We make small electric motors and sell motion components from a catalogue to builders of dosing pumps, valves and sorting gates.
They want a captive-shaft linear stepper actuator that they bolt on and connect to a load, with no guide of their own to stop the rod turning.

1. Volume is 5,000 a year. Factory cost should not exceed EUR 75.
2. Stroke is 50.8 mm. Rated thrust is 910 N in both directions, with 1,250 N peak.
3. Full thrust is needed at up to 10 mm/s, a quarter of the time. Light loads move at 50.8 mm/s.
4. Customers will run it into its end stops. A stall there must not damage it.
5. It bolts to a NEMA 23 bracket: 38.1 mm hole, four M5 screws on a 47.14 mm square. Everything ahead of the mounting face must pass through that hole. The body stays within a 57 mm square, except where the leads leave.
6. With the rod in, there is 95 mm of room ahead of the mounting face and 120 mm behind it, moving pieces included.
7. Mass is at most 1.5 kg.
8. The load end is a male M6 thread with at least 8 mm usable and a square shoulder. The load runs on its own guides, so the force is axial.
9. It positions without a sensor, in full steps of 0.015 mm or finer, with no more than 0.2 mm lost on reversal.
10. It runs from two-phase bipolar drives, 24 to 48 V, up to 3 A a phase. Leads are at least 250 mm long and end in a keyed plug.
11. It works indoors, dry, to IP20. On a metal bracket in 25 °C air, the case stays below 80 °C at full current.
12. We have no thread-rolling machine. Final adjustment must need only hand tools and a gauge.

**Design reasoning**

## What the thrust asks of the motor

The hard case is not 910 N but the stall. A motor strong enough for the rating pushes much harder when it meets a stop, and nothing in the drive limits that.

I take a 3/8 inch Acme screw with a 2.54 mm lead. At its 8.255 mm mean diameter the lead angle is 5.6°. With greased friction of 0.14, the thread needs 910 × 4.13 × 0.246 = 924 N mm. Friction in the guide against turning brings that to about 0.96 N m. I estimate that a motor of this frame holds 1.89 N m and steps against 0.7 of that at low speed, about 1.33 N m. The margin at rated thrust is 1.4.

A 5.08 mm lead would halve the motor speed, but it needs about 1.38 N m and makes steps of 0.025 mm. It fails on both counts. With 2.54 mm and 200 steps a turn, one step is 0.0127 mm, and 50.8 mm/s is 1,200 rpm.

On a slippery thread, friction 0.12, the holding torque gives 1,890 / 0.95 = about 2,000 N. I size the whole load path for that.

## Nut in the rotor, screw through the motor

One layout puts a turning screw ahead of the motor and a nut inside a hollow rod. Retracted, it needs 32 mm of nut, 50.8 mm of stroke, some 19 mm of bush and the load thread in line: about 114 mm against the 95 mm allowed.

With the nut inside a hollow rotor, the screw retracts through the motor. The tip then stands 83.25 mm ahead of the face, and the screw's tail 107.25 mm behind it. The price is 31 mm of greased screw moving behind the body. It comes out with up to 2,000 N and can crush a finger, so a cap covers it, held in a boss on the rear bell by four turns of M16 x 1. The cap ends 111 mm behind the face and clears the screw by 2.25 mm. A 2 mm hole in its end lets the air in and out.

## Keeping the rod from turning

A ball spline would run with less play, but it adds a ground shaft and a bought nut, and the price aim rules it out. The plunger is instead a 9 mm stainless 303 bar with six milled flutes, sliding in a plastic bush moulded straight into the nose of the guide tube. Its 72 mm spline covers the 19.05 mm bush plus the stroke and stands 1.75 mm proud when retracted.

The screw is also 303. Without a thread roller it is chased and polished, which is slow; that is the dearest consequence of the shop's limit. An M6 stud joins it to the plunger. Tightened to 4 N m, it clamps with about 4,000 / (0.2 × 6) = 3.3 kN, so a 2,000 N pull does not open the joint. As a column pinned between nut and extended tip, 158 mm long and taken as 6.3 mm thick throughout, the rod buckles at about 5.9 kN.

## A nut that cannot be pressed out

The nut is PBT-GF30, moulded in the brass shaft with its thread. About 11.3 full turns engage at both ends of travel, so 910 N gives 910 / 371 mm² = 2.5 MPa. Four grooves in the shaft's bore take the thrust, at 2,000 / 163 mm² = 12 MPa, and cross holes take the torque. A bronze nut would need tapping, fitting and locking; this one needs a core screwed out.

The shaft is brass because steel would carry magnetic flux past the air gap, from one rotor core to the next.

## Two bearings and a closed path for the force

A push runs through the nut, shaft, rear bearing and rear bell, then along four M2.5 tie screws to the flange. At 0.45 N m each screw clamps with about 450 / (0.2 × 2.5) = 900 N, 3.6 kN together, so the bells stay shut at 2,000 N.

A pull runs through the front bearing and a steel thrust plate into the guide tube's M28 x 1 thread. A 15 × 32 × 9 deep-groove bearing should carry only about 1.4 kN axially. The angular contact bearing of the same size carries 2.6 kN, so I use two, face to face, with a 50 N wave washer.

A 3 mm washer clamped between plunger and screw is the stop at both ends. It lands on a step in the tube going out and on the thrust plate coming in. Neither side turns, so the thread cannot wedge. I estimate 260 MPa in the plate in a stall, so its bar must be ordered cold-drawn, which yields at about 375 MPa.

## Iron, copper and an 0.08 mm gap

Eight poles with six teeth each face a 50-tooth rotor. The rotor has four sheet-steel cores and two ring magnets. Its key stands a quarter tooth off, so one sheet turned over gives the half-tooth shift, and one die serves all cores.

At 5,000 units a progressive die is justified. It interlocks the 0.5 mm sheets into packs. The stator bore is honed and the rotor ground after bonding. Both bells press into the honed bore, which centres the rotor in its gap.

Each coil has 37 turns and 0.45 ohm. At 2.5 A all eight give 8 × 0.45 × 2.5² = 22.5 W cold.

## Bells, tube, collar and cap

The bells are die-cast A380 with at least 1° of draft; their fits are turned afterwards. Tube, collar and cap are turned 6061-T6. These pieces hold about 0.19 kg of aluminium. In steel they would add some 0.36 kg and take the unit past 1.5 kg. The collar is 37 mm across and the tube 29 mm, so both pass the bracket's hole.

## Leads

A ring-shaped board on the rear insulator joins the sixteen coil ends to four leads. A silicone grommet, squeezed 1 mm in the rear bell, grips them. No cable moves. The keyed plug is rated at 3 A.

## Building, setting and repair

The stator goes onto the rear bell, then the rotor, thrust plate, wave washer, front bell and tie screws. The magnets are magnetised in the closed motor. The greased rod is run into the nut, and the tube slides over its spline.

The tube is screwed in until it meets the thrust plate, then backed off 0.05 mm on a gauge. A spanner in the nose slots holds it while the collar is tightened to 15 N m. The cap then goes over the screw's tail with threadlocker and is tightened to 5 N m, so it comes off only with a spanner. Tube and collar come off again for greasing. A worn bush means a new tube, and a worn nut means a new rotor and magnetising again.

## Check against the brief

- **Volume and cost:** the processes suit 5,000 a year; cost is not worked out, and must be before release, against the EUR 75. The moulded-in nut and bush, the single rotor die and one insulator for both ends serve it.
- **Stroke:** met, 51.2 mm between stops at nominal size. The stop washer's thickness varies by ±0.3 mm, so the thickest one leaves 50.9 mm. The tube's 54.15 mm from step to rear end may then be at most 0.1 mm short, a tolerance that isn't in the model yet. With 50.8 mm between stops the thickest washer would leave 50.5 mm and miss the target by 0.3 mm.
- **Thrust:** 910 N is to be tested; the estimated torque gives a margin of 1.4. The 1,250 N peak needs about 1.31 of 1.33 N m, so it is to be tested. If this iron holds only 1.6 N m, the rating keeps a margin of 1.17 but the peak is missed, with 1.12 against 1.31 N m, and needs 3 A, to be tested. That current is for the peak only: left on, it would heat the case to about 90 °C, past the 80 °C allowed.
- **Speed and duty:** to be tested, at 24 V too, where thrust falls soonest.
- **Stall:** sized for 2,000 N, from the holding torque alone; to be tested on both stops. At 1,200 rpm the rotor brings about 0.4 J more into the stop, and the force of that blow has to be worked out first. Homing should use half current.
- **Bracket and section:** met, 56.4 mm square, with four 5.2 mm holes on 47.14 mm for the M5 screws; the 38.08 mm pilot fits the hole and the 37 mm collar passes it.
- **Room:** met, 83.25 mm ahead and 111 mm behind, cap included.
- **Mass:** met by estimate, 1.2 kg.
- **Load end:** met, 9.3 mm of usable M6 and a square shoulder.
- **Step:** met, 0.0127 mm.
- **Lost motion:** thread 0.065 mm and end play 0.05 mm, plus the spline's turning play; to be tested.
- **Drive and leads:** met, 2.5 A a phase and about 320 mm of lead with a keyed plug.
- **IP20:** to be tested.
- **Case temperature:** about 70 °C estimated; to be tested. Without a metal bracket it would reach about 100 °C and burn a hand, so there the drive must be set to half current, at about half the thrust.
- **Shop limits:** met; the screw is chased, and setting takes spanners and a gauge.

Two weak spots remain. The thread is near the edge of self-locking, so a hanging load can drop when the current fails. It needs a customer's brake that closes without current. Glass-filled PBT depends on its grease, and its wear on the polished screw must be tested.

The data sheet must forbid a hanging load without that brake; the buyer has yet to agree to this. It must also set half current for homing and for any mounting without a metal bracket.

design.py (build123d, millimetres) builds the pieces and their assembly, and ends with product, the parts list, where each made piece names the folder of its shop programs. Its other words: bodies: what moves as one, the first standing still; joins: how the copies of a body hold; joints: a tree, each at 0 in the pose drawn; flexible: thin and springy; stops: copies that meet at the end of a range; couples: gears, screws, belts and cables; cables: drawn only; order: each copy with the way it comes from, and how far; show: about six seconds of the product at work; stands: false if it is held, hung or bolted down; mounted: what a wall, door or bench holds; in_place: wound, tied or threaded where it sits; carries: the load of its use; yearly: how many are made in a year; spec: the ratings, loads, sizes and flows of such a product; drives: what moves each axis; tools: tool points with their payload; tolerances: datums, sizes and fits that matter, by piece. Part 1 of 2:

FILE: design.py
"""Captive linear stepper actuator, NEMA 23, 76 mm body, 50.8 mm stroke.

Every piece is built about z, which points along the plunger; in the product that axis lies along +x.
"""
import math

from build123d import *


# Frame: NEMA 23 flange, holes and pilot
FRAME = 56.4
HOLE_PITCH = 47.14
MOUNT_HOLE = 5.2
PILOT_D = 38.1
PILOT_H = 1.6
PILOT_PLAY = 0.02
FLANGE_T = 4.8
FLANGE_R = 2.4
FLANGE_EDGE_R = 0.7
RECESS_D, RECESS_BORE = 48.2, 38.8
RECESS_DEPTH, RECESS_R = 0.7, 0.6
NOTCH_AT = 18.8  # from the axis to the walls of the corner notches
NOTCH_R = 4.7
NOTCH_EDGE_R = 1.8
FRONT_L = 10.5
REAR_L, REAR_EDGE_R = 11, 0.3
LEAD_IN = 0.4
MOUTH = 0.2  # how far the countersink of an inside thread passes its major diameter

# Tie screws M2.5 x 70, class 8.8, with the head of ISO 7045 and recess H1; tightened to 0.45 N m
TIE_X, TIE_Y = 15.8, 25.3
TIE_D, TIE_PITCH, TIE_L, TIE_THREAD_L, TIE_POINT = 2.5, 0.45, 70, 12, 0.3
TIE_HEAD_D, TIE_HEAD_H, TIE_RIM_H, TIE_CROWN_D = 5, 2.1, 0.9, 2.9
CROSS_W, CROSS_ARM, CROSS_CORE, CROSS_DEPTH, CROSS_ANGLE = 2.8, 0.6, 1.7, 1.5, 26.5
TIE_HOLE, TIE_SINK = 2.9, 3.2
POCKET_W, POCKET_DEPTH, POCKET_DRAFT, POCKET_R, POCKET_MOUTH_R = 7.2, 3, 5, 0.6, 1

# Inside of the bells
DRAFT_OUT, DRAFT_IN = 1, 2
PARTING_STEP = 0.03
ROOM_D = 52
ROOM_R = 1.5
FRONT_ROOM = 7
REAR_ROOM = 8.5
HUB_D = 36.6
FRONT_SPIGOT, REAR_SPIGOT = 4, 2
SPIGOT_PRESS = 0.012  # 36 m6 in the honed 36 H6 bore: the bells sit without play
SPIGOT_RELIEF = 0.5  # each spigot runs on below the face on the stack, so that its root radius clears the bore's sharp edge
FRONT_SEAT_PLAY, REAR_SEAT_PLAY = 0.03, 0.02  # as bored, JS6: the press of its spigot closes each seat, and the outer ring must still slide
SEAT_END = 3.5  # from the flange's face to the end of the front seat
RELIEF_D, RELIEF_DEPTH = 28, 0.7
SCREW_WAY = 11.5

# Stator: the die interlocks the sheets and builds the stack to height, 54.5 +/-0.25, by adding or dropping a sheet
SHEET, STACK_L = 0.5, 54.5
STATOR_SHEETS = round(STACK_L / SHEET)
PEG_D, PEG_H, PEG_PRESS, STATOR_PEG_R = 1.5, 0.25, 0.01, 27  # half-sheared interlocks
BODY_L = FRONT_L + STACK_L + REAR_L
BORE = 36
POLES, POLE_W = 8, 5.2
POLE_TEETH, POLE_TOOTH_PITCH = 6, 6.9
POLE_GAP_D, GAP_SINK = 1.2, 0.1  # round gaps between the teeth
SHOE_R, YOKE_R = 19.5, 25.5
SLOT_R, SLOT_MOUTH = 1.5, 2.3
POLE_ANGLES = [(k + 0.5) * 360 / POLES for k in range(POLES)]

# Insulators, coils and junction board
SLEEVE_L, SLEEVE_T, SLEEVE_PLAY, SLEEVE_DRAFT = 26.5, 0.95, 0.05, 0.52
END_PLATE_T = 1
CHEEK_H = 5
CHEEK_IN = (18.8, 20.2)
CHEEK_OUT = (24.65, 25.75)
COIL_GAP, COIL_BUILD, NEEDLE_WAY = 1.25, 3.8, 2
WIRE_D, TURNS, COIL_OHMS, AMPS = 0.5, 37, 0.45, 2.5
TAIL_PITCH, TAIL_L = 4, 1.9
PAD_R = 22.6
BOARD_D, BOARD_BORE, BOARD_T, BOARD_PLAY = 50.6, 39.8, 1, 0.15
TAIL_HOLE, LEAD_HOLE = 0.8, 1

# Leads, grommet and plug
LEADS, LEAD_D, LEAD_PITCH = 4, 1.6, 2.5
LEAD_OFFSETS = [(k - (LEADS - 1) / 2) * LEAD_PITCH for k in range(LEADS)]
LEAD_ROWS = 2.7  # the leads' holes stand in two rows over the valley between two coils, which has room for their clipped ends
LEAD_PADS = {y: (PAD_R + (LEAD_ROWS if abs(y) < LEAD_PITCH else -LEAD_ROWS) / 2, math.copysign(LEAD_PITCH / 2, y)) for y in LEAD_OFFSETS}
LEAD_DEPTH = CHEEK_H + BOARD_T + LEAD_D / 2  # behind the stack
GROMMET_IN, GROMMET_WIDE, GROMMET_NECK = 25.8, 13, 11.6
GROMMET_FLANGE_W, GROMMET_FLANGE_T = 14, 1.5
GROMMET_HOLE, GROMMET_SQUEEZE = 1.3, 1
GROMMET_H = REAR_ROOM + GROMMET_SQUEEZE
PLUG = (7.8, 12.3, 4.1)  # JST XHP-4

# Angular contact bearings 7002 C, face to face, and their preload
BEARING_BORE, BEARING_D, BEARING_W = 15, 32, 9
INNER_RING_D, OUTER_RING_BORE = 20.4, 21
THICK_FACE_BORE, THIN_FACE_BORE, SEAL_SINK = 27.4, 29.4, 0.4
BALL_CIRCLE, BALL_D = 23.5, 4.76
WAVE_D, WAVE_BORE, WAVE_T, WAVE_H = 31.6, 26.4, 0.4, 1.6
PLATE_D, PLATE_RIM_T, PLATE_RELIEF = 31.8, 1.4, 0.4
PLATE_BOSS_D, PLATE_T = 26, 3.25
END_PLAY = 0.05  # between tube and thrust plate, read on a gauge at the plunger; the warm rotor grows 0.03 into it

# Rotor
AIR_GAP = 0.08
ROTOR_D = BORE - 2 * AIR_GAP
ROTOR_TEETH, ROTOR_GAP_D = 50, 1.35
CORE_L = 10.5  # an interlocked pack, built to +0/-0.5
CORE_SHEETS = round(CORE_L / SHEET)
ROTOR_PEGS, ROTOR_PEG_R = 4, 13
WITNESS_D, WITNESS_ANGLE = 2, 20
MAGNET_D, MAGNET_BORE, MAGNET_T = 33, 18.2, 2
SHAFT_D, SHAFT_BORE = 18, 12
SHAFT_COLLAR_D, SHAFT_COLLAR_L = 20, 1.5
SHAFT_BODY_L = 48.5  # between the bearings
JOURNAL_L, JOURNAL_PRESS = 8.8, 0.012
BOND_GAP = 0.04
KEY_W, KEY_FLOOR, KEY_PLAY, KEY_FLARE = 4, 8, 0.05, 0.5
NUT_L = 32
RIBS, RIB_D, RIB_W = 4, 14, 5  # the nut fills these grooves in the shaft's bore, which take the thrust
RIBS_AT = [(k - (RIBS - 1) / 2) * NUT_L / RIBS for k in range(RIBS)]
CROSS_HOLE = 3.5  # and a cross hole through each, which takes the torque
GREASE_L = 4

# Lead screw and nut, 3/8-10 Acme, right hand
SCREW_D, LEAD, ACME_ANGLE = 9.525, 2.54, 29
SCREW_ROOT, NUT_BORE, NUT_ROOT = 6.5, 7, 10
NUT_MOUTH, NUT_CHAMFER = 10.2, 1.6
ACME_FLAT = 0.85  # width of the groove's floor
SCREW_L, SCREW_HEAD_L = 104, 17
RUN_OUT_D, RUN_OUT_L = 6.3, 4

# Joint of plunger and screw: a piloted M6 stud clamps the stop washer; tightened to 4 N m with high-strength threadlocker
STOP_D, STOP_BORE, STOP_T = 17, 6.4, 3  # DIN 7349 M6 washer, 3 +/-0.3 thick
STUD_D, STUD_PITCH, STUD_L = 6, 1, 13.5
STUD_PILOT_D, STUD_PILOT_L = 6.28, 6
SOCKET_D, SOCKET_L, SOCKET_EDGE = 6.3, 4, 0.3
SOCKET_TAP_L, SOCKET_DRILL_L = 12.5, 14.5

# Plunger: six-lobed spline, tip M6 x 1
STROKE, EXTENDED = 51.2, 21.5  # the whole travel, 0.4 of it spare for a thick stop washer, and how far out the plunger stands
SPLINE_D, SPLINE_L = 9, 72
FLUTES, FLUTE_D, FLUTE_DEPTH, LOBE_R = 6, 2.5, 1.1, 0.6
SPLINE_PLAY, SPLINE_LAND, SPLINE_DRAFT = 0.1, 7, 1  # in the bush
SPLINE_CHAMFER = 0.7
TIP_D, TIP_PITCH, TIP_L, TIP_CHAMFER = 6, 1, 11.5, 0.7
TIP_RELIEF_D, RELIEF_L = 4.7, 1.5  # a groove where the thread runs out

# Guide tube, bush and lock collar; the collar is tightened to 15 N m
TUBE_D, NOSE_AT, NOSE_CHAMFER = 29, 70, 1
THREAD_D, THREAD_PITCH, THREAD_L = 28, 1, 11  # M28 x 1
THREAD_RELIEF_D, THREAD_RELIEF_L = 26.5, 2
TUBE_BORE, BUSH_D, LIP_L = 18, 14, 1.5
BUSH_FACE_D = 12.5
LUGS, LUG_D, LUG_BACK, LUG_ANGLE = 4, 5, 5.3, 45
LUG_NECK_D, LUG_HEAD_L = 3.5, 3  # each lug has a head on a cone seat, which the shrinking bush draws tight
TUBE_TURN = 112  # where the first spanner slot stands once the tube is set
SPANNER_W, SPANNER_L, SPANNER_DEPTH = 3, 8.5, 1.5
COLLAR_D, COLLAR_RING_L, COLLAR_CONE_L = 37, 5.3, 2.5
SKIRT_D, COLLAR_L, SKIRT_EDGE_R, SKIRT_ROOT_R = 33, 12.4, 0.6, 0.8
SKIRT_BORE, COLLAR_THREAD_L = 29.05, 6  # the skirt pilots the tube
COLLAR_NOTCH_W, COLLAR_NOTCH_FLOOR, COLLAR_NOTCH_END = 4, 17, 1
COLLAR_TURN = 152

# Rear cap over the screw's tail, M16 x 1; tightened to 5 N m
CAP_THREAD_D, CAP_PITCH, CAP_SPIGOT = 16, 1, 5.5
CAP_RELIEF_D, CAP_RELIEF_L = 14.5, 1.5
CAP_BOSS_D, CAP_BOSS_L = 24, 4  # on the rear bell, whose wall alone is too thin for the thread
CAP_RING_D, CAP_RING_L, CAP_FLATS = 22, 5, 19
CAP_D, CAP_L, CAP_END_T, CAP_VENT = 15, 31, 1.5, 2

# Places along the axis, from the flange's face
STACK_FRONT = -FRONT_L
STACK_REAR = STACK_FRONT - STACK_L
WAVE_AT = -SEAT_END - WAVE_H
PLATE_AT = WAVE_AT - PLATE_RIM_T
INNER_STOP = PLATE_AT + PLATE_T
TUBE_L = NOSE_AT - INNER_STOP - END_PLAY
BUSH_L = NOSE_AT - INNER_STOP - STOP_T - STROKE
SHAFT_FRONT = PLATE_AT - BEARING_W
SHAFT_REAR = SHAFT_FRONT - SHAFT_BODY_L
NUT_AT = (SHAFT_FRONT + SHAFT_REAR - NUT_L) / 2
JOINT_AT = INNER_STOP + EXTENDED  # the lead screw's front end
TIP_AT = JOINT_AT + STOP_T + SPLINE_L + TIP_L
REAR_SEAT_DEPTH = STACK_REAR - SHAFT_REAR + BEARING_W
TIE_PLACES = [(i * TIE_X, j * TIE_Y) for i in (-1, 1) for j in (-1, 1)]
BOTTOM = (Align.CENTER, Align.CENTER, Align.MIN)
TOP = (Align.CENTER, Align.CENTER, Align.MAX)


def tan(degrees):
    return math.tan(math.radians(degrees))


def polar(radius, degrees):
    return radius * math.cos(math.radians(degrees)), radius * math.sin(math.radians(degrees))


def half_section(*corners):
    """A section through the axis from (radius, z) corners; a third number rounds that corner."""
    with BuildSketch(Plane.XZ) as section:
        Polygon(*[c[:2] for c in corners], align=None)
        for r, z, radius in (c for c in corners if len(c) == 3):
            fillet(section.vertices().sort_by_distance((r, z, 0))[0], radius)
    return section.sketch


def frame_outline(z=0, size=FRAME):
    """The square with four notched corners that stack and bells share."""
    with BuildSketch(Plane.XY.offset(z)) as outline:
        Rectangle(size, size)
        with GridLocations(FRAME, FRAME, 2, 2):
            RectangleRounded(FRAME - 2 * NOTCH_AT, FRAME - 2 * NOTCH_AT, NOTCH_R, mode=Mode.SUBTRACT)
        fillet([v for v in outline.vertices() if max(abs(v.X), abs(v.Y)) > size / 2 - 0.01], NOTCH_EDGE_R)
    return outline.sketch


def winding_room(z, depth):
    """The ring-shaped room for the end windings; it starts at z and runs up, or down if depth is negative."""
    lean = abs(depth) * tan(DRAFT_IN)
    return half_section((HUB_D / 2, z), (ROOM_D / 2, z), (ROOM_D / 2 - lean, z + depth, ROOM_R), (HUB_D / 2 + lean, z + depth, ROOM_R))


def spigot_relief(z, depth):
    """The step turned off a hub behind its spigot; z and depth as for the winding room."""
    spigot, clear = (BORE + SPIGOT_PRESS) / 2, HUB_D / 2 + abs(depth)
    return half_section((spigot, z), (clear, z), (clear, z + depth), (spigot, z + depth))


def grommet_plan(z):
    """A wedge that a pull on the leads draws tight, with a flange outside the wall."""
    wall, out = FRAME / 2, FRAME / 2 + GROMMET_FLANGE_T
    side = [(GROMMET_IN, GROMMET_WIDE / 2), (wall, GROMMET_NECK / 2), (wall, GROMMET_FLANGE_W / 2), (out, GROMMET_FLANGE_W / 2)]
    with BuildSketch(Plane.XY.offset(z)) as plan:
        Polygon(*[(x, -y) for x, y in side], *side[::-1], align=None)
    return plan.sketch


def winding_slot(inset=0, z=0):
    """The slot on +x between two poles, made smaller all round by inset."""
    with BuildSketch(Plane.XY.offset(z)) as slot:
        Circle(YOKE_R - inset)
        Circle(SHOE_R + inset, mode=Mode.SUBTRACT)
        apex = (POLE_W / 2 + inset) / math.sin(math.radians(POLE_ANGLES[0]))
        with Locations((apex, 0)):
            Polygon((0, 0), polar(FRAME, -POLE_ANGLES[0]), polar(FRAME, POLE_ANGLES[0]), align=None, mode=Mode.INTERSECT)
        fillet(slot.vertices(), SLOT_R - inset)
    return slot.sketch


def spline_section(play=0, z=0):
    """Six rounded lobes between round flutes, one of which is on +x; larger all round by play."""
    with BuildSketch(Plane.XY.offset(z)) as section:
        Circle(SPLINE_D / 2 + play)
        with PolarLocations((SPLINE_D + FLUTE_D) / 2 - FLUTE_DEPTH, FLUTES):
            Circle(FLUTE_D / 2 - play, mode=Mode.SUBTRACT)
        fillet([v for v in section.vertices() if math.hypot(v.X, v.Y) > SPLINE_D / 2 - 0.01], LOBE_R + play)
    return section.sketch


def acme_turn(floor_d, mouth_d):
    """One right-hand turn of an Acme groove, starting on +x at z = 0."""
    floor, mouth = ACME_FLAT / 2, ACME_FLAT / 2 + abs(mouth_d - floor_d) / 2 * tan(ACME_ANGLE / 2)
    groove = half_section((floor_d / 2, -floor), (mouth_d / 2, -mouth), (mouth_d / 2, mouth), (floor_d / 2, floor))
    with BuildPart() as turn:
        with BuildLine() as path:
            Helix(LEAD, LEAD, floor_d / 2)
        sweep(groove, path.line, is_frenet=True)
    return turn.part


def head_pocket():
    """For a tie screw's head at the origin, open toward +x, where it blends into the flange's side."""
    side = FRAME / 2 - TIE_Y + 0.1
    with BuildPart() as pocket:
        with BuildSketch() as plan:
            SlotCenterPoint((side / 2, 0), (0, 0), POCKET_W)
            with Locations((side, 0)):
                Rectangle(POCKET_W, 2 * POCKET_W, align=(Align.MIN, Align.CENTER))
            fillet(plan.vertices().sort_by_distance((side, 0, 0))[:2], POCKET_MOUTH_R)
        extrude(amount=-POCKET_DEPTH, taper=POCKET_DRAFT)
        fillet([e for e in pocket.edges().group_by(Axis.Z)[0] if e.center().X < side + 1], POCKET_R)
    return pocket.part


def make_front_bell():
    """z = 0 is the mounting face: NEMA 23 pilot 38.1 and four holes on a 47.14 square."""
    spigot, seat, pilot, end = (BORE + SPIGOT_PRESS) / 2, (BEARING_D + FRONT_SEAT_PLAY) / 2, (PILOT_D - PILOT_PLAY) / 2, -FRONT_L - FRONT_SPIGOT
    pocket = head_pocket()
    with BuildPart() as bell:
        with BuildSketch(Plane.XY.offset(-FLANGE_T)):
            RectangleRounded(FRAME, FRAME, FLANGE_R)
        extrude(amount=FLANGE_T, taper=DRAFT_OUT)
        fillet(bell.edges().group_by(Axis.Z)[-1], FLANGE_EDGE_R)
        extrude(frame_outline(-FLANGE_T, FRAME - 2 * PARTING_STEP), amount=FLANGE_T - FRONT_L, taper=DRAFT_OUT)
        revolve(half_section((RECESS_BORE / 2, 0), (RECESS_D / 2, 0), (RECESS_D / 2 - 0.1, -RECESS_DEPTH, RECESS_R),
                             (RECESS_BORE / 2 + 0.1, -RECESS_DEPTH, RECESS_R)), mode=Mode.SUBTRACT)
        revolve(half_section((0, 0), (pilot, 0), (pilot, PILOT_H - LEAD_IN), (pilot - LEAD_IN, PILOT_H), (0, PILOT_H)))
        revolve(winding_room(-FRONT_L, FRONT_ROOM), mode=Mode.SUBTRACT)
        revolve(half_section((0, -FRONT_L), (spigot, -FRONT_L), (spigot, end + LEAD_IN), (spigot - LEAD_IN, end), (0, end)))  # spigot
        revolve(spigot_relief(-FRONT_L, SPIGOT_RELIEF), mode=Mode.SUBTRACT)
        revolve(half_section((0, end), (seat + LEAD_IN, end), (seat, end + LEAD_IN), (seat, -SEAT_END), (THREAD_D / 2, -SEAT_END),
                             (THREAD_D / 2, PILOT_H - MOUTH), (THREAD_D / 2 + MOUTH, PILOT_H), (0, PILOT_H)), mode=Mode.SUBTRACT)  # seat and thread
        with GridLocations(HOLE_PITCH, HOLE_PITCH, 2, 2), Locations((0, 0, -FLANGE_T)):
            Cone(MOUNT_HOLE / 2, MOUNT_HOLE / 2 + FLANGE_T * tan(1.5 * DRAFT_IN), FLANGE_T, align=BOTTOM, mode=Mode.SUBTRACT)
        with Locations(*[Location((x, y, 0), math.copysign(90, y)) for x, y in TIE_PLACES]):
            add(pocket, mode=Mode.SUBTRACT)
        with Locations(*TIE_PLACES):
            Hole(TIE_HOLE / 2)
    return bell.part


def grommet_notch():
    """The wedge-shaped gap in the rear bell's wall on +x."""
    flare = (GROMMET_WIDE - GROMMET_NECK) / 2 / (FRAME / 2 - GROMMET_IN)
    side = [(x, GROMMET_NECK / 2 + (FRAME / 2 - x) * flare) for x in (PAD_R, FRAME / 2 + 1)]
    with BuildPart() as notch:
        with BuildSketch(Plane.XY.offset(-REAR_ROOM)):
            Polygon(*[(x, -y) for x, y in side], *side[::-1], align=None)
        extrude(amount=REAR_ROOM, taper=-DRAFT_OUT)
    return notch.part


def make_rear_bell():
    """z = 0 is the face on the stack."""
    spigot, seat, floor = (BORE + SPIGOT_PRESS) / 2, (BEARING_D + REAR_SEAT_PLAY) / 2, -REAR_SEAT_DEPTH - RELIEF_DEPTH
    boss, cap, end = CAP_BOSS_D / 2, CAP_THREAD_D / 2, -REAR_L - CAP_BOSS_L
    with BuildPart() as bell:
        extrude(frame_outline(), amount=-REAR_L, taper=DRAFT_OUT)
        fillet(bell.edges().group_by(Axis.Z)[0], REAR_EDGE_R)
        revolve(half_section((0, -REAR_L), (boss, -REAR_L), (boss - CAP_BOSS_L * tan(DRAFT_OUT), end), (0, end)))  # for the cap
        revolve(winding_room(0, -REAR_ROOM), mode=Mode.SUBTRACT)
        revolve(half_section((0, 0), (spigot, 0), (spigot, REAR_SPIGOT - LEAD_IN), (spigot - LEAD_IN, REAR_SPIGOT), (0, REAR_SPIGOT)))
        revolve(spigot_relief(0, -SPIGOT_RELIEF), mode=Mode.SUBTRACT)
        revolve(half_section((0, REAR_SPIGOT), (seat + LEAD_IN, REAR_SPIGOT), (seat, REAR_SPIGOT - LEAD_IN), (seat, -REAR_SEAT_DEPTH),
                             (RELIEF_D / 2, -REAR_SEAT_DEPTH), (RELIEF_D / 2 - RELIEF_DEPTH, floor), (cap, floor),
                             (cap, end + MOUTH), (cap + MOUTH, end), (0, end)), mode=Mode.SUBTRACT)
        add(grommet_notch(), mode=Mode.SUBTRACT)
        with Locations(*TIE_PLACES):
            CounterSinkHole(TIE_D / 2, TIE_SINK / 2, counter_sink_angle=90)  # M2.5
    return bell.part


def toothed_bore(bore=BORE):
    """The stator's bore with the gaps between its teeth and the mouths of its slots."""
    gaps = [pole + (k - POLE_TEETH / 2) * POLE_TOOTH_PITCH for pole in POLE_ANGLES for k in range(1, POLE_TEETH)]
    with BuildSketch() as hole:
        Circle(bore / 2)
        with PolarLocations(SHOE_R, POLES):
            Rectangle(3 * (SHOE_R - BORE / 2), SLOT_MOUTH)
        with Locations(*[polar(BORE / 2 + GAP_SINK, a) for a in gaps]):
            Circle(POLE_GAP_D / 2)
    return hole.sketch


def lamination(outline, pegs, end):
    """A sheet with a peg above and a pit below at each interlock. The sheet that ends a stack has holes there, so both ends are flat."""
    with BuildPart() as sheet:
        extrude(outline, amount=SHEET)
        with Locations(*pegs):
            Cylinder(PEG_D / 2, SHEET if end else PEG_H, align=BOTTOM, mode=Mode.SUBTRACT)
            if not end:
                with Locations((0, 0, SHEET)):
                    Cylinder((PEG_D + PEG_PRESS) / 2, PEG_H, align=BOTTOM)
    return sheet.part


def stator_outline():
    with BuildSketch() as outline:
        add(frame_outline())
        add(toothed_bore(), mode=Mode.SUBTRACT)
        with PolarLocations(0, POLES):
            add(winding_slot(), mode=Mode.SUBTRACT)
        with Locations(*TIE_PLACES):
            Circle(TIE_HOLE / 2, mode=Mode.SUBTRACT)
    return outline.sketch


def stator_pegs():
    """In the yoke, behind each pole."""
    return [polar(STATOR_PEG_R, pole) for pole in POLE_ANGLES]


def make_stator_lamination():
    return lamination(stator_outline(), stator_pegs(), end=False)


def make_stator_end_lamination():
    return lamination(stator_outline(), stator_pegs(), end=True)


def sleeve_room():
    """The inside of one insulator sleeve, with the mouth that the winding needle passes."""
    inset = SLEEVE_PLAY + SLEEVE_T - END_PLATE_T * tan(SLEEVE_DRAFT)
    with BuildPart() as room:
        extrude(winding_slot(inset, END_PLATE_T), amount=-END_PLATE_T - SLEEVE_L, taper=SLEEVE_DRAFT)
        with BuildSketch(Plane.XY.offset(CHEEK_H + BOARD_T)):
            with Locations((SHOE_R, 0)):
                Rectangle(2 * (SHOE_R - BORE / 2) + 1, SLOT_MOUTH + 0.7)
        extrude(amount=-CHEEK_H - BOARD_T - SLEEVE_L, taper=SLEEVE_DRAFT)
    return room.part


def make_insulator():
    """z = 0 lies on the stack's end; eight sleeves line the slots to the middle of the stack."""
    (a, b), (c, d), lean, lip = CHEEK_IN, CHEEK_OUT, CHEEK_H * tan(DRAFT_OUT), BOARD_BORE / 2 - BOARD_PLAY
    sleeve = extrude(winding_slot(SLEEVE_PLAY), amount=-SLEEVE_L, taper=SLEEVE_DRAFT)
    room = sleeve_room()
    with BuildPart() as insulator:
        revolve(half_section((a, 0), (d, 0), (d - lean, CHEEK_H), (c + lean, CHEEK_H), (c, END_PLATE_T, 0.15), (b, END_PLATE_T, 0.15), (b - lean, CHEEK_H),
                             (lip, CHEEK_H), (lip - 0.02, CHEEK_H + BOARD_T), (a + lean, CHEEK_H + BOARD_T)))
        with PolarLocations(0, POLES):
            add(sleeve)
            add(room, mode=Mode.SUBTRACT)
    return insulator.part


def make_coil():
    """The turns round the pole on +x, as one body with both ends; it fills each slot up to the needle's way. z = 0 is the middle of the stack."""
    long, half_slot = STACK_L + 2 * END_PLATE_T, POLE_ANGLES[0]
    apex = NEEDLE_WAY / 2 / math.sin(math.radians(half_slot))
    slot = winding_slot(COIL_GAP)
    with BuildPart() as coil:
        for x in (SHOE_R - COIL_GAP, YOKE_R):
            with BuildSketch(Plane.YZ.offset(x)):
                RectangleRounded(2 * (x - apex) * tan(half_slot), long + 2 * COIL_BUILD, COIL_BUILD)
        loft(ruled=True)
        Cylinder(YOKE_R - COIL_GAP - SLEEVE_PLAY, BODY_L, mode=Mode.INTERSECT)
        Cylinder(SHOE_R + COIL_GAP + SLEEVE_PLAY, BODY_L, mode=Mode.SUBTRACT)
        with BuildSketch():  # the pole in its sleeves
            Circle(YOKE_R)
            for side in (-1, 1):
                add(slot, rotation=side * half_slot, mode=Mode.SUBTRACT)
        extrude(amount=long / 2, both=True, mode=Mode.SUBTRACT)
        with Locations(*[(PAD_R, side * TAIL_PITCH / 2, -long / 2 - COIL_BUILD) for side in (-1, 1)]):
            Cylinder(WIRE_D / 2, TAIL_L, align=TOP)
    return coil.part


def coil_pads():
    """Both pads of each coil, in the order of the poles."""
    spread, radius = math.degrees(math.atan2(TAIL_PITCH / 2, PAD_R)), math.hypot(PAD_R, TAIL_PITCH / 2)
    return [[polar(radius, pole + side * spread) for side in (-1, 1)] for pole in POLE_ANGLES]


def make_junction_board():
    """A ring with holes for sixteen coil ends and four leads."""
    with BuildPart() as board:
        with BuildSketch():
            Circle(BOARD_D / 2)
            Circle(BOARD_BORE / 2, mode=Mode.SUBTRACT)
            with Locations(*[pad for pair in coil_pads() for pad in pair]):
                Circle(TAIL_HOLE / 2, mode=Mode.SUBTRACT)
            with Locations(*LEAD_PADS.values()):
                Circle(LEAD_HOLE / 2, mode=Mode.SUBTRACT)
        extrude(amount=BOARD_T)
    return board.part


def make_grommet():
    """Drawn free: the rear bell squeezes it against the stack (z = 0), and its holes grip the leads."""
    with BuildPart() as grommet:
        extrude(grommet_plan(-GROMMET_H), amount=GROMMET_H)
        with BuildSketch(Plane.YZ):
            with Locations(*[(y, -LEAD_DEPTH) for y in LEAD_OFFSETS]):
                Circle(GROMMET_HOLE / 2)
        extrude(amount=FRAME, mode=Mode.SUBTRACT)
    return grommet.part


def make_plug():
    """JST XHP-4 housing with its two keys; the leads enter at x = 0."""
    long, wide, high = PLUG
    with BuildPart() as plug:
        Box(long, wide, high, align=(Align.MIN, Align.CENTER, Align.MIN))
        with Locations(*[(long / 2, y, high) for y in (LEAD_OFFSETS[0], LEAD_OFFSETS[-1])]):
            Box(long - 2, 0.9, 0.8, align=BOTTOM)
        with Locations(*[(x, y, high / 2) for x in (0, long) for y in LEAD_OFFSETS]):
            Box(2, 1.9, 2, mode=Mode.SUBTRACT)
    return plug.part


def nut_keys():
    """The grooves in the shaft's bore and the holes through them along x, about z = 0."""
    with BuildPart() as keys:
        with Locations(*[(0, 0, z) for z in RIBS_AT]):
            Cylinder(RIB_D / 2, RIB_W)
            Cylinder(CROSS_HOLE / 2, 2 * SHAFT_D, rotation=(0, 90, 0))
    return keys.part


def keyway():
    """On +x, from shoulder to shoulder; its front end flares to lead the cores' keys in."""
    end, side = SHAFT_BODY_L / 2, KEY_W / 2
    flank = [(side, -end), (side, end - 4 * KEY_FLARE), (side + KEY_FLARE, end)]
    with BuildPart() as way:
        with BuildSketch(Plane.YZ.offset(KEY_FLOOR)):
            Polygon(*flank, *[(-y, z) for y, z in flank[::-1]], align=None)
        extrude(amount=SHAFT_COLLAR_D / 2 - KEY_FLOOR + 1)
    return way.part


def shaft_blank():
    """The rotor shaft as turned; the journals are 15 m5."""
    journal, bore, body, collar = (BEARING_BORE + JOURNAL_PRESS) / 2, SHAFT_BORE / 2, SHAFT_D / 2, SHAFT_COLLAR_D / 2
    shoulder, end = SHAFT_BODY_L / 2, SHAFT_BODY_L / 2 + JOURNAL_L
    with BuildPart() as shaft:
        revolve(half_section((bore, -end), (journal - LEAD_IN, -end), (journal, LEAD_IN - end), (journal, -shoulder), (collar, -shoulder),
                             (collar, SHAFT_COLLAR_L - shoulder), (body, SHAFT_COLLAR_L - shoulder), (body, shoulder - LEAD_IN),
                             (body - LEAD_IN, shoulder), (journal, shoulder), (journal, end - LEAD_IN), (journal - LEAD_IN, end), (bore, end)))
    return shaft.part


def make_rotor_shaft():
    """z = 0 is the middle between the bearing shoulders."""
    with BuildPart() as shaft:
        add(shaft_blank())
        add(nut_keys(), mode=Mode.SUBTRACT)
        add(keyway(), mode=Mode.SUBTRACT)
    return shaft.part


def nut_core(grow=1):
    """The room that the screw runs in: the Acme thread, with a lead-in at each end. Its diameters are larger by the factor grow."""
    half, bore, mouth = NUT_L / 2, grow * NUT_BORE / 2, grow * NUT_MOUTH / 2
    turn, turns = acme_turn(grow * NUT_ROOT, 2 * bore - 0.4), math.ceil(half / LEAD) + 1
    with BuildPart() as core:
        revolve(half_section((0, -half), (mouth, -half), (bore, NUT_CHAMFER - half), (bore, half - NUT_CHAMFER), (mouth, half), (0, half)))
        for k in range(-turns, turns):
            with Locations((0, 0, k * LEAD)):
                add(turn)
        Cylinder(SHAFT_BORE / 2, NUT_L, mode=Mode.INTERSECT)
    return core.part


def make_drive_nut():
    """Moulded in the shaft, with its thread, on a core that is screwed out. z = 0 is its middle, where the groove crosses +x."""
    with BuildPart() as nut:
        add(nut_keys())
        Box(2 * KEY_FLOOR, SHAFT_D, NUT_L, mode=Mode.INTERSECT)  # the lugs end below the cores' seat, gate and all
        Cylinder(SHAFT_BORE / 2, NUT_L)
        add(nut_core(), mode=Mode.SUBTRACT)
    return nut.part


def toothed_rim(outside=ROTOR_D):
    with BuildSketch() as disc:
        Circle(outside / 2)
        with PolarLocations(ROTOR_D / 2 - GAP_SINK, ROTOR_TEETH, 90 / ROTOR_TEETH):
            Circle(ROTOR_GAP_D / 2, mode=Mode.SUBTRACT)
    return disc.sketch


def rotor_outline():
    """The key, on +x, stands a quarter tooth off, so a core laid upside down is half a tooth on."""
    with BuildSketch() as outline:
        add(toothed_rim())
        Circle((SHAFT_D + BOND_GAP) / 2, mode=Mode.SUBTRACT)
        with Locations((KEY_FLOOR + 2 * KEY_PLAY, 0)):
            Rectangle(KEY_W, KEY_W - KEY_PLAY, align=(Align.MIN, Align.CENTER))
        with Locations(polar(ROTOR_PEG_R, WITNESS_ANGLE)):
            Circle(WITNESS_D / 2, mode=Mode.SUBTRACT)
    return outline.sketch


def rotor_pegs():
    return [polar(ROTOR_PEG_R, (k + 0.5) * 360 / ROTOR_PEGS) for k in range(ROTOR_PEGS)]


def make_rotor_lamination():
    return lamination(rotor_outline(), rotor_pegs(), end=False)


def make_rotor_end_lamination():
    return lamination(rotor_outline(), rotor_pegs(), end=True)


def plain_ring(outside, bore, height, edge=0):
    with BuildPart() as ring:
        Cylinder(outside / 2, height, align=BOTTOM)
        Hole(bore / 2)
        if edge:
            chamfer(ring.edges().filter_by(GeomType.CIRCLE), edge)
    return ring.part


def make_ring_magnet():
    return plain_ring(MAGNET_D, MAGNET_BORE, MAGNET_T, 0.2)


def make_grease():
    """The fill on one side of the nut, from which the screw draws."""
    return plain_ring(SHAFT_BORE, NUT_ROOT, GREASE_L)


def make_inner_ring():
    """With its raceway."""
    with BuildPart() as ring:
        add(plain_ring(INNER_RING_D, BEARING_BORE, BEARING_W, 0.3))
        with Locations((0, 0, BEARING_W / 2)):
            Torus(BALL_CIRCLE / 2, BALL_D / 2 + 0.02, mode=Mode.SUBTRACT)
    return ring.part


def make_outer_ring():
    """With both seals and the row of balls, as one ring. The thick face, which takes the thrust, is on top."""
    with BuildPart() as ring:
        add(plain_ring(BEARING_D, OUTER_RING_BORE, BEARING_W, 0.3))
        Cylinder(THIN_FACE_BORE / 2, SEAL_SINK, align=BOTTOM, mode=Mode.SUBTRACT)
        with Locations((0, 0, BEARING_W)):
            Cylinder(THICK_FACE_BORE / 2, SEAL_SINK, align=TOP, mode=Mode.SUBTRACT)
        with Locations((0, 0, BEARING_W / 2)):
            Torus(BALL_CIRCLE / 2, BALL_D / 2)
    return ring.part


def make_thrust_plate():
    """Its rim (z = 0) bears on the bearing's outer ring. Its boss pilots the wave washer, hands a pull to the tube, and is the inner stop."""
    bore, rim, boss, relief = SCREW_WAY / 2, PLATE_D / 2, PLATE_BOSS_D / 2, RELIEF_D / 2
    with BuildPart() as plate:
        revolve(half_section((bore, PLATE_RELIEF), (relief - PLATE_RELIEF, PLATE_RELIEF), (relief, 0), (rim, 0), (rim, PLATE_RIM_T),
                             (boss, PLATE_RIM_T), (boss, PLATE_T - LEAD_IN), (boss - LEAD_IN, PLATE_T), (bore, PLATE_T)))
    return plate.part


def make_stop_washer():
    return plain_ring(STOP_D, STOP_BORE, STOP_T)


def make_wave_washer():
    """At its working height; it is 3 high when free."""
    wave = (WAVE_H - WAVE_T) / 2
    rims = [Edge.make_spline([(*polar(d / 2, a), wave + polar(wave, 3 * a)[0]) for a in range(0, 360, 10)], periodic=True) for d in (WAVE_BORE, WAVE_D)]
    with BuildPart() as washer:
        extrude(Face.make_surface_from_curves(*rims), amount=WAVE_T, dir=(0, 0, 1))
    return washer.part


def make_tie_screw():
    """z = 0 is the underside of the pan head."""
    head, shank, floor = TIE_HEAD_D / 2, TIE_D / 2, CROSS_W / 2 - CROSS_DEPTH * tan(CROSS_ANGLE)
    with BuildPart() as screw:
        with BuildSketch(Plane.XZ):
            with BuildLine():
                Polyline((TIE_CROWN_D / 2, TIE_HEAD_H), (0, TIE_HEAD_H), (0, -TIE_L), (shank - TIE_POINT, -TIE_L), (shank, TIE_POINT - TIE_L),
                         (shank, 0), (head, 0), (head, TIE_RIM_H))
                TangentArc((head, TIE_RIM_H), (TIE_CROWN_D / 2, TIE_HEAD_H), tangent=(0, 1))
            make_face()
        revolve()
        for plane in (Plane.XZ, Plane.YZ):  # the tapered wings of the cross recess, ISO 4757 H1
            with BuildSketch(plane):
                Polygon((-floor, TIE_HEAD_H - CROSS_DEPTH), (floor, TIE_HEAD_H - CROSS_DEPTH), (CROSS_W / 2, TIE_HEAD_H), (-CROSS_W / 2, TIE_HEAD_H), align=None)
            extrude(amount=CROSS_ARM / 2, both=True, mode=Mode.SUBTRACT)
        with Locations((0, 0, TIE_HEAD_H)):
            Cone(CROSS_ARM / 3, CROSS_CORE / 2, CROSS_DEPTH, align=TOP, mode=Mode.SUBTRACT)
    return screw.part


def make_lead_screw():
    """z = 0 is its front end; the groove crosses +x at its rear end."""
    crest, root, neck = SCREW_D / 2, RUN_OUT_D / 2, -SCREW_HEAD_L - RUN_OUT_L
    turn = acme_turn(SCREW_ROOT, SCREW_D + 0.4)
    socket, tapped, drill = SOCKET_D / 2, STUD_D / 2, (STUD_D - STUD_PITCH) / 2
    with BuildPart() as screw:
        revolve(half_section((0, -SCREW_L), (root, -SCREW_L), (crest, crest - root - SCREW_L), (crest, neck), (root, neck), (root, -SCREW_HEAD_L),
                             (crest, -SCREW_HEAD_L), (crest, -SOCKET_EDGE), (crest - SOCKET_EDGE, 0), (socket + SOCKET_EDGE, 0), (socket, -SOCKET_EDGE),
                             (socket, -SOCKET_L), (tapped, -SOCKET_L), (tapped, -SOCKET_TAP_L), (drill, -SOCKET_TAP_L), (drill, -SOCKET_DRILL_L),
                             (0, -SOCKET_DRILL_L - drill * tan(20))))
        for k in range(-1, math.ceil((SCREW_L + neck + ACME_FLAT) / LEAD)):  # the thread is chased and polished, not rolled
            with Locations((0, 0, k * LEAD - SCREW_L)):
                add(turn, mode=Mode.SUBTRACT)
    return screw.part


def plunger_profile():
    """(radius, z) from the stud to the M6 tip."""
    stud, pilot, relief, tip, spline, end = STUD_D / 2, STUD_PILOT_D / 2, TIP_RELIEF_D / 2, TIP_D / 2, SPLINE_D / 2, SPLINE_L + TIP_L
    return [(stud - TIP_CHAMFER, -STUD_L), (stud, TIP_CHAMFER - STUD_L), (stud, -STUD_PILOT_L - RELIEF_L), (relief, -STUD_PILOT_L - RELIEF_L),
            (relief, -STUD_PILOT_L), (pilot, -STUD_PILOT_L), (pilot, 0),
            (spline - LEAD_IN, 0), (spline, LEAD_IN), (spline, SPLINE_L - SPLINE_CHAMFER), (spline - SPLINE_CHAMFER, SPLINE_L),
            (relief, SPLINE_L), (relief, SPLINE_L + RELIEF_L), (tip, SPLINE_L + RELIEF_L), (tip, end - TIP_CHAMFER), (tip - TIP_CHAMFER, end)]


def make_plunger():
    """z = 0 is the shoulder on the stop washer."""
    with BuildPart() as plunger:
        extrude(spline_section(z=-STUD_L), amount=STUD_L + SPLINE_L + TIP_L)
        revolve(half_section((0, -STUD_L), *plunger_profile(), (0, SPLINE_L + TIP_L)), mode=Mode.INTERSECT)
    return plunger.part


def lugs():
    """Four stepped cross holes behind the nose (z = 0), which the bush fills."""
    head, neck, seat = LUG_D / 2, LUG_NECK_D / 2, TUBE_D / 2 - LUG_HEAD_L
    cone = seat - (head - neck) * tan(31)
    with BuildPart() as cut:
        lug = revolve(half_section((0, BUSH_FACE_D / 2), (neck, BUSH_FACE_D / 2), (neck, cone), (head, seat), (head, TUBE_D), (0, TUBE_D)), mode=Mode.PRIVATE)
        with PolarLocations(0, LUGS), Locations(Location((0, 0, -LUG_BACK), (0, 90, 0))):
            add(lug)
    return cut.part


def tube_blank():
    """The guide tube as turned."""
    outside, thread, relief, start = TUBE_D / 2, THREAD_D / 2, THREAD_RELIEF_D / 2, THREAD_L - TUBE_L
    with BuildPart() as tube:
        revolve(half_section((BUSH_FACE_D / 2, 0), (outside - NOSE_CHAMFER, 0), (outside, -NOSE_CHAMFER), (outside, start + THREAD_RELIEF_L),
                             (relief, start + THREAD_RELIEF_L), (relief, start), (thread, start), (thread, 0.7 - TUBE_L), (thread - 0.7, -TUBE_L),
                             (TUBE_BORE / 2 + LEAD_IN, -TUBE_L), (TUBE_BORE / 2, LEAD_IN - TUBE_L), (TUBE_BORE / 2, -BUSH_L),
                             (BUSH_D / 2, -BUSH_L), (BUSH_D / 2, -LIP_L), (BUSH_FACE_D / 2, -LIP_L)))
    return tube.part


def make_guide_tube():
    """z = 0 is the nose."""
    with BuildPart() as tube:
        add(tube_blank())
        add(lugs(), rotation=(0, 0, LUG_ANGLE), mode=Mode.SUBTRACT)
        with BuildSketch(Plane.YZ.offset(TUBE_D / 2 - SPANNER_DEPTH)):
            SlotOverall(2 * SPANNER_L, SPANNER_W, rotation=90)
        slot = extrude(amount=SPANNER_DEPTH, mode=Mode.SUBTRACT)
        mirror(slot, Plane.YZ, mode=Mode.SUBTRACT)
    return tube.part


def spline_way():
    """The bush's bore: straight at the nose (z = 0), drafted behind."""
    rear_play = SPLINE_PLAY + (BUSH_L - SPLINE_LAND) * tan(SPLINE_DRAFT)
    with BuildPart() as way:
        extrude(spline_section(SPLINE_PLAY), amount=-SPLINE_LAND)
        loft([spline_section(SPLINE_PLAY, -SPLINE_LAND), spline_section(rear_play, -BUSH_L)], ruled=True)
        revolve(half_section((0, -BUSH_L), (SPLINE_D / 2 + LEAD_IN, -BUSH_L), (SPLINE_D / 2 - FLUTE_DEPTH, LEAD_IN + FLUTE_DEPTH - BUSH_L),
                             (0, LEAD_IN + FLUTE_DEPTH - BUSH_L)))  # lead-in
    return way.part


def make_spline_bush():
    """Moulded in the tube's nose; z = 0 is its face, and its lugs end flush with the tube."""
    with BuildPart() as bush:
        add(lugs())
        Cylinder(TUBE_D / 2, BUSH_L, align=TOP, mode=Mode.INTERSECT)
        revolve(half_section((0, 0), (BUSH_FACE_D / 2, 0), (BUSH_FACE_D / 2, -LIP_L), (BUSH_D / 2, -LIP_L), (BUSH_D / 2, -BUSH_L), (0, -BUSH_L)))
        add(spline_way(), mode=Mode.SUBTRACT)
    return bush.part


def make_lock_collar():
    """z = 0 bears on the pilot; the skirt fits the tube and holds it square to that face."""
    ring, skirt, bore = COLLAR_D / 2, SKIRT_D / 2, SKIRT_BORE / 2
    with BuildPart() as collar:
        revolve(half_section((THREAD_D / 2, MOUTH), (THREAD_D / 2 + MOUTH, 0), (ring, 0), (ring, COLLAR_RING_L),
                             (skirt, COLLAR_RING_L + COLLAR_CONE_L, SKIRT_ROOT_R), (skirt, COLLAR_L, SKIRT_EDGE_R), (bore + LEAD_IN, COLLAR_L),
                             (bore, COLLAR_L - LEAD_IN), (bore, COLLAR_THREAD_L), (THREAD_D / 2, COLLAR_THREAD_L)))
        with BuildSketch(Plane.YZ.offset(COLLAR_NOTCH_FLOOR)):
            with Locations((0, COLLAR_L)):
                SlotOverall(2 * (COLLAR_L - COLLAR_NOTCH_END), COLLAR_NOTCH_W, rotation=90)
        notch = extrude(amount=COLLAR_NOTCH_W, mode=Mode.SUBTRACT)
        mirror(notch, Plane.YZ, mode=Mode.SUBTRACT)
    return collar.part


def make_rear_cap():
    """z = 0 bears on the rear bell's boss. The screw's tail runs inside, and a hole in the end lets the air in and out."""
    bore, thread_r, relief, ring = SCREW_WAY / 2, CAP_THREAD_D / 2, CAP_RELIEF_D / 2, CAP_RING_D / 2
    outside, vent, floor = CAP_D / 2, CAP_VENT / 2, CAP_END_T - CAP_L
    with BuildPart() as cap:
        revolve(half_section((bore, CAP_SPIGOT), (thread_r - 0.7, CAP_SPIGOT), (thread_r, CAP_SPIGOT - 0.7), (thread_r, CAP_RELIEF_L),
                             (relief, CAP_RELIEF_L), (relief, 0), (ring, 0), (ring, -CAP_RING_L), (outside, -CAP_RING_L),
                             (outside, LEAD_IN - CAP_L), (outside - LEAD_IN, -CAP_L), (vent, -CAP_L), (vent, floor), (bore, floor)))
        Box(CAP_FLATS, FRAME, BODY_L, mode=Mode.INTERSECT)  # two flats for a spanner
    return cap.part


AXIS_HEIGHT = FRAME / 2
AXIS = Plane((0, 0, AXIS_HEIGHT), x_dir=(0, 1, 0), z_dir=(1, 0, 0)).location


def place(at, turn=0, over=False):
    """On the motor's axis, so far ahead of the flange, turned about that axis, and upside down if over."""
    return AXIS * Pos(0, 0, at) * Rot(0, 0, turn) * Rot(180 * over, 0, 0)


def in_core(at, over, k):
    """The place of a rotor core's sheet k."""
    return place(at + over * CORE_L, ROTOR_TURN, over) * Pos(0, 0, k * SHEET)


# Rotor cores from the rear: north, magnet, south, south, magnet, north. The south cores lie upside down.
CORES_AT = SHAFT_REAR + SHAFT_COLLAR_L
CORES = [(CORES_AT + k * CORE_L + (k + 1) // 2 * MAGNET_T, k in (1, 2)) for k in range(4)]
MAGNETS_AT = [CORES[k][0] + CORE_L for k in (0, 2)]
# The bush sets how plunger and screw stand; the rotor is turned until the nut's groove lies on the screw's ridge.
ROD_TURN = TUBE_TURN + LUG_ANGLE
ROTOR_TURN = (ROD_TURN - 360 * ((JOINT_AT - SCREW_L - NUT_AT - NUT_L / 2) / LEAD + 0.5)) % 360

LEAD_X = STACK_REAR - LEAD_DEPTH
LEAD_Y, LEAD_BEND, LOOP_FRONT, LOOP_REAR = 64, 12, -40, -100
PLUG_X, PLUG_Y = -50, 36


def lead_way(offset):
    floor, y, r, far = PLUG[2] / 2, LEAD_Y + offset, LEAD_BEND, LEAD_Y + 2 * LEAD_BEND
    wide = (far - PLUG_Y) / 2
    out, aside = LEAD_PADS[offset]
    fan = polar(1, 2 * math.degrees(math.atan2(offset - aside, GROMMET_IN - out)))  # one arc from the hole to the grommet
    points = [((LEAD_X, out, AXIS_HEIGHT + aside), (0, *fan)), ((LEAD_X, GROMMET_IN, AXIS_HEIGHT + offset), (0, 1, 0)),
              ((LEAD_X, LEAD_Y - r, AXIS_HEIGHT + offset), (0, 1, 0)),
              ((LEAD_X, y, AXIS_HEIGHT - r), (0, 0, -1)), ((LEAD_X + r, y, floor), (1, 0, 0)), ((LOOP_FRONT, y, floor), (1, 0, 0)),
              ((LOOP_FRONT + r - offset, LEAD_Y + r, floor), (0, 1, 0)), ((LOOP_FRONT, far - offset, floor), (-1, 0, 0)),
              ((LOOP_REAR, far - offset, floor), (-1, 0, 0)), ((LOOP_REAR - wide + offset, far - wide, floor), (0, -1, 0)),
              ((LOOP_REAR, PLUG_Y + offset, floor), (1, 0, 0)), ((PLUG_X + 1, PLUG_Y + offset, floor), (1, 0, 0))]
    return [["frame", list(point), list(way)] for point, way in points]

if __name__ == "__main__":
    stator_sheet, rotor_sheet, insulator, coil = make_stator_lamination(), make_rotor_lamination(), make_insulator(), make_coil()
    magnet, inner_ring, outer_ring, tie_screw = make_ring_magnet(), make_inner_ring(), make_outer_ring(), make_tie_screw()
    rotor_end_sheet, grease = make_rotor_end_lamination(), make_grease()
    bearing_places = (place(SHAFT_REAR, over=True), place(SHAFT_FRONT))
    assembly = Compound(children=[
        place(0) * make_front_bell(),  # Front bell-1
        place(STACK_REAR) * make_rear_bell(),  # Rear bell-1
        *[place(STACK_REAR + k * SHEET) * stator_sheet for k in range(STATOR_SHEETS - 1)],  # Stator lamination
        place(STACK_FRONT - SHEET) * make_stator_end_lamination(),  # Stator end lamination-1
        place(STACK_REAR, over=True) * insulator,  # Insulator-1
        place(STACK_FRONT) * insulator,  # Insulator-2
        *[place(STACK_FRONT - STACK_L / 2, pole) * coil for pole in POLE_ANGLES],  # Coil
        place(STACK_REAR - CHEEK_H, over=True) * make_junction_board(),  # Junction board-1
        place(STACK_REAR) * make_grommet(),  # Grommet-1
        Pos(PLUG_X, PLUG_Y, 0) * make_plug(),  # Plug-1
        *[place(-POCKET_DEPTH) * Pos(x, y) * tie_screw for x, y in TIE_PLACES],  # Tie screw
        place(NUT_AT + NUT_L / 2, ROTOR_TURN) * make_rotor_shaft(),  # Rotor shaft-1
        place(NUT_AT + NUT_L / 2, ROTOR_TURN) * make_drive_nut(),  # Drive nut-1
        *[place(at) * grease for at in (NUT_AT - GREASE_L, NUT_AT + NUT_L)],  # Grease
        *[in_core(at, over, k) * rotor_sheet for at, over in CORES for k in range(CORE_SHEETS - 1)],  # Rotor lamination
        *[in_core(at, over, CORE_SHEETS - 1) * rotor_end_sheet for at, over in CORES],  # Rotor end lamination
        *[place(at) * magnet for at in MAGNETS_AT],  # Ring magnet
        *[at * inner_ring for at in bearing_places],  # Bearing inner ring
        *[at * outer_ring for at in bearing_places],  # Bearing outer ring
        place(WAVE_AT) * make_wave_washer(),  # Wave washer-1
        place(PLATE_AT) * make_thrust_plate(),  # Thrust plate-1
        place(JOINT_AT, ROD_TURN) * make_lead_screw(),  # Lead screw-1
        place(JOINT_AT) * make_stop_washer(),  # Stop washer-1
        place(JOINT_AT + STOP_T, ROD_TURN) * make_plunger(),  # Plunger-1
        place(NOSE_AT, TUBE_TURN) * make_guide_tube(),  # Guide tube-1
        place(NOSE_AT, ROD_TURN) * make_spline_bush(),  # Spline bush-1
        place(PILOT_H, COLLAR_TURN) * make_lock_collar(),  # Lock collar-1
        place(STACK_REAR - REAR_L - CAP_BOSS_L) * make_rear_cap(),  # Rear cap-1
    ])


def copies(piece, count):
    return [f"{piece}-{k + 1}" for k in range(count)]


def thread(male, d, pitch, z0, z1, x=0, y=0):
    return {"male": male, "d": d, "pitch": pitch, "from": [x, y, z0], "to": [x, y, z1]}


def put(names, travel, way=1, **more):
    """A step along the axis, from the front (way 1) or the rear (-1)."""
    return {"put": [names] if isinstance(names, str) else names, "from": [way, 0, 0], "travel": travel, **more}


def interlocked(sheets):
    """The die presses each sheet onto the last as it is blanked, and lets the pack out as one part."""
    return [{"put": [sheets[0]]}, *[put(sheet, 2) for sheet in sheets[1:]]]


STATOR = [*copies("Stator lamination", STATOR_SHEETS - 1), "Stator end lamination-1"]
ROTOR = copies("Rotor lamination", len(CORES) * (CORE_SHEETS - 1))
PACKS = [[*ROTOR[k * (CORE_SHEETS - 1):(k + 1) * (CORE_SHEETS - 1)], end] for k, end in enumerate(copies("Rotor end lamination", len(CORES)))]
CORE_SHEETS_FROM_REAR = [pack[::-1] if over else pack for pack, (_, over) in zip(PACKS, CORES)]
ROTOR_PILE = [CORE_SHEETS_FROM_REAR[0], ["Ring magnet-1"], *CORE_SHEETS_FROM_REAR[1:3], ["Ring magnet-2"], CORE_SHEETS_FROM_REAR[3]]
COILS = copies("Coil", POLES)
INSULATORS = copies("Insulator", 2)
GREASE = copies("Grease", 2)
ON_AXIS = {"at": [0, 0, AXIS_HEIGHT], "axis": [1, 0, 0]}
TIE_SCREWS = copies("Tie screw", len(TIE_PLACES))
BEARING = "angular contact ball bearing 7002 C-2RZ, 15 x 32 x 9, sealed, C 6.2 kN, C0 3.4 kN, 2.6 kN along the axis"
THRUST, PEAK_THRUST, STALL_THRUST = 910, 1250, 2000
MOTOR_TORQUE = 1330  # N mm that it steps against at low speed: 0.7 of the 1.89 N m that it holds

product = {
    "name": "Captive linear stepper actuator, NEMA 23",
    "yearly": 5000,
    "pieces": {
        "Front bell": {"folder": "front_bell", "material": "aluminium A380", "finish": "black paint",  # face and pilot are turned bright after painting
                       "threads": [thread(False, THREAD_D, THREAD_PITCH, PILOT_H, -SEAT_END)]},
        "Rear bell": {"folder": "rear_bell", "material": "aluminium A380", "finish": "black paint",
                      "threads": [*[thread(False, TIE_D, TIE_PITCH, 0, -REAR_L, x, y) for x, y in TIE_PLACES],
                                  thread(False, CAP_THREAD_D, CAP_PITCH, -REAR_L - CAP_BOSS_L, -REAR_SEAT_DEPTH - RELIEF_DEPTH)]},
        "Stator lamination": {"folder": "stator_lamination", "material": "electrical steel M400-50A", "finish": "#2a2220 paint"},
        "Stator end lamination": {"folder": "stator_end_lamination", "material": "electrical steel M400-50A", "finish": "#2a2220 paint"},
        "Insulator": {"folder": "insulator", "material": "PA6-GF30", "finish": "#e6e0cc plastic"},
        "Coil": {"bought": f"enamelled copper wire {WIRE_D} mm, grade 1, class F, varnished winding of {TURNS} turns, {COIL_OHMS} ohm, {AMPS} A",
                 "material": "copper", "finish": "copper", "grams": 9.1},
        "Junction board": {"folder": "junction_board", "material": "FR4", "finish": "green"},
        "Grommet": {"folder": "grommet", "material": "silicone", "finish": "black rubber"},
        "Plug": {"bought": "plug JST XHP-4, keyed, 4 crimp contacts, 3 A", "material": "PA6", "finish": "white plastic", "grams": 0.6},
        "Tie screw": {"bought": "motor through-screw M2.5 x 70, pan head, cross recess H1, class 8.8, zinc plated", "material": "steel", "finish": "zinc steel",
                      "grams": 2.9, "threads": [thread(True, TIE_D, TIE_PITCH, -TIE_L, TIE_THREAD_L - TIE_L)]},
        "Rotor shaft": {"folder": "rotor_shaft", "material": "brass C360", "finish": "brass"},
        "Drive nut": {"folder": "drive_nut", "material": "PBT-GF30", "finish": "white plastic"},
        "Grease": {"bought": "synthetic PTFE grease NLGI 2, safe on plastics, to 150 C", "material": "grease", "finish": "#e8d9a0 plastic", "grams": 0.13},
        "Rotor lamination": {"folder": "rotor_lamination", "material": "electrical steel M400-50A", "finish": "steel"},
        "Rotor end lamination": {"folder": "rotor_end_lamination", "material": "electrical steel M400-50A", "finish": "steel"},
        "Ring magnet": {"bought": "ring magnet 33 x 18.2 x 2, ground to order, unmagnetised, neodymium N35SH, 150 C", "material": "neodymium magnet", "finish": "nickel", "grams": 8.9},
        "Bearing inner ring": {"bought": BEARING, "material": "bearing steel 100Cr6", "finish": "bright steel", "grams": 10},
        "Bearing outer ring": {"bought": BEARING, "material": "bearing steel 100Cr6", "finish": "bright steel", "grams": 21},
        "Wave washer": {"bought": "wave spring washer for bearing 6201, 31.6 x 26.4 x 0.4, 50 N", "material": "spring steel",
                        "finish": "bright steel", "grams": 0.74, "flexible": True},  # 6201 and 7002 are both 32 across
        "Thrust plate": {"folder": "thrust_plate", "material": "free-cutting steel 11SMnPb30", "finish": "zinc steel"},
        "Lead screw": {"folder": "lead_screw", "material": "stainless steel 303", "finish": "polished stainless steel",
                       "threads": [thread(False, STUD_D, STUD_PITCH, -SOCKET_L, -SOCKET_TAP_L)]},
        "Stop washer": {"bought": "heavy washer DIN 7349 M6, 6.4 x 17 x 3, zinc steel", "material": "steel", "finish": "zinc steel", "grams": 4.6},
        "Plunger": {"folder": "plunger", "material": "stainless steel 303", "finish": "polished stainless steel",
                    "threads": [thread(True, TIP_D, TIP_PITCH, SPLINE_L + TIP_L, SPLINE_L + RELIEF_L),
                                thread(True, STUD_D, STUD_PITCH, -STUD_L, -STUD_PILOT_L - RELIEF_L)]},
        "Guide tube": {"folder": "guide_tube", "material": "aluminium 6061-T6", "finish": "black anodised",
                       "threads": [thread(True, THREAD_D, THREAD_PITCH, -TUBE_L, THREAD_L - TUBE_L)]},
        "Spline bush": {"folder": "spline_bush", "material": "PBT-GF30", "finish": "white plastic"},
        "Lock collar": {"folder": "lock_collar", "material": "aluminium 6061-T6", "finish": "black anodised",
                        "threads": [thread(False, THREAD_D, THREAD_PITCH, 0, COLLAR_THREAD_L)]},
        "Rear cap": {"folder": "rear_cap", "material": "aluminium 6061-T6", "finish": "black anodised",
                     "threads": [thread(True, CAP_THREAD_D, CAP_PITCH, CAP_SPIGOT, CAP_RELIEF_L)]},
    },
    "bodies": {
        "frame": ["Front bell-1"],
        "rotor": ["Rotor shaft-1", "Drive nut-1", *GREASE, *[name for part in ROTOR_PILE for name in part], *copies("Bearing inner ring", 2)],
        "plunger": ["Plunger-1", "Stop washer-1", "Lead screw-1"],
    },
    "joins": [
        # The interlocks locate the sheets and hold a pack together; their bonding varnish, baked before honing and grinding, keeps the teeth from splaying.
        *[[a, b, "glue"] for stack in (STATOR, *PACKS) for a, b in zip(stack, stack[1:])],
        ["Rear bell-1", STATOR[0], "press"],
        ["Front bell-1", STATOR[-1], "press"],
        *[[a[-1], b[0], "glue"] for a, b in zip(ROTOR_PILE, ROTOR_PILE[1:])],
        *[[pack[1], "Rotor shaft-1", "glue"] for pack in PACKS],  # each core is keyed and bonded over its whole length
        *[[coil, insulator, "tie"] for coil in COILS for insulator in INSULATORS],
        *[[coil, "Junction board-1", "solder"] for coil in COILS],
        *[[ring, "Rotor shaft-1", "press"] for ring in copies("Bearing inner ring", 2)],
        ["Drive nut-1", "Rotor shaft-1", "overmould"],
        ["Spline bush-1", "Guide tube-1", "overmould"],
        ["Plunger-1", "Lead screw-1", "glue"],  # threadlocker
        *[["Guide tube-1", piece, "glue"] for piece in ("Front bell-1", "Lock collar-1")],  # threadlocker, of a grade that can be undone
        *[[screw, "Rear bell-1", "glue"] for screw in TIE_SCREWS],  # threadlocker
        ["Rear cap-1", "Rear bell-1", "glue"],  # threadlocker
    ],
    "joints": [
        {"name": "stroke", "type": "slide", "on": "frame", "moves": "plunger", **ON_AXIS, "range": [-EXTENDED, STROKE - EXTENDED]},
        {"name": "rotor", "type": "hinge", "on": "frame", "moves": "rotor", **ON_AXIS},
    ],
    "stops": [
        {"joint": "stroke", "at": -EXTENDED, "between": ["Stop washer-1", "Thrust plate-1"]},
        {"joint": "stroke", "at": STROKE - EXTENDED, "between": ["Stop washer-1", "Guide tube-1"]},
    ],
    "couples": [{"follows": "rotor", "drive": "stroke", "ratio": -360 / LEAD, "between": ["Drive nut-1", "Lead screw-1"]}],
    # Greased (friction 0.14), thread and spline ask 0.96 N m for the rated thrust, so the motor has 1.4 times that, and drops steps past the peak.
    # A stall or a run into a stop gives up to 2,000 N, which the whole load path bears; the host homes at half current.
    # Thrust falls with speed; 50.8 mm/s (1,200 rpm) is for light loads. Full thrust is for 10 mm/s at most, a quarter of the time.
    # A hanging load needs the host's brake, which closes without current.
    "drives": [{"joint": "stroke", "by": [STATOR[STATOR_SHEETS // 2], ROTOR[len(ROTOR) // 2]], "rated": THRUST, "peak": PEAK_THRUST, "speed": 50.8, "brake": False}],
    "tools": [{"on": "Plunger-1", "at": [TIP_AT, 0, AXIS_HEIGHT], "payload_kg": THRUST / 9.81}],  # it bears this along the axis only
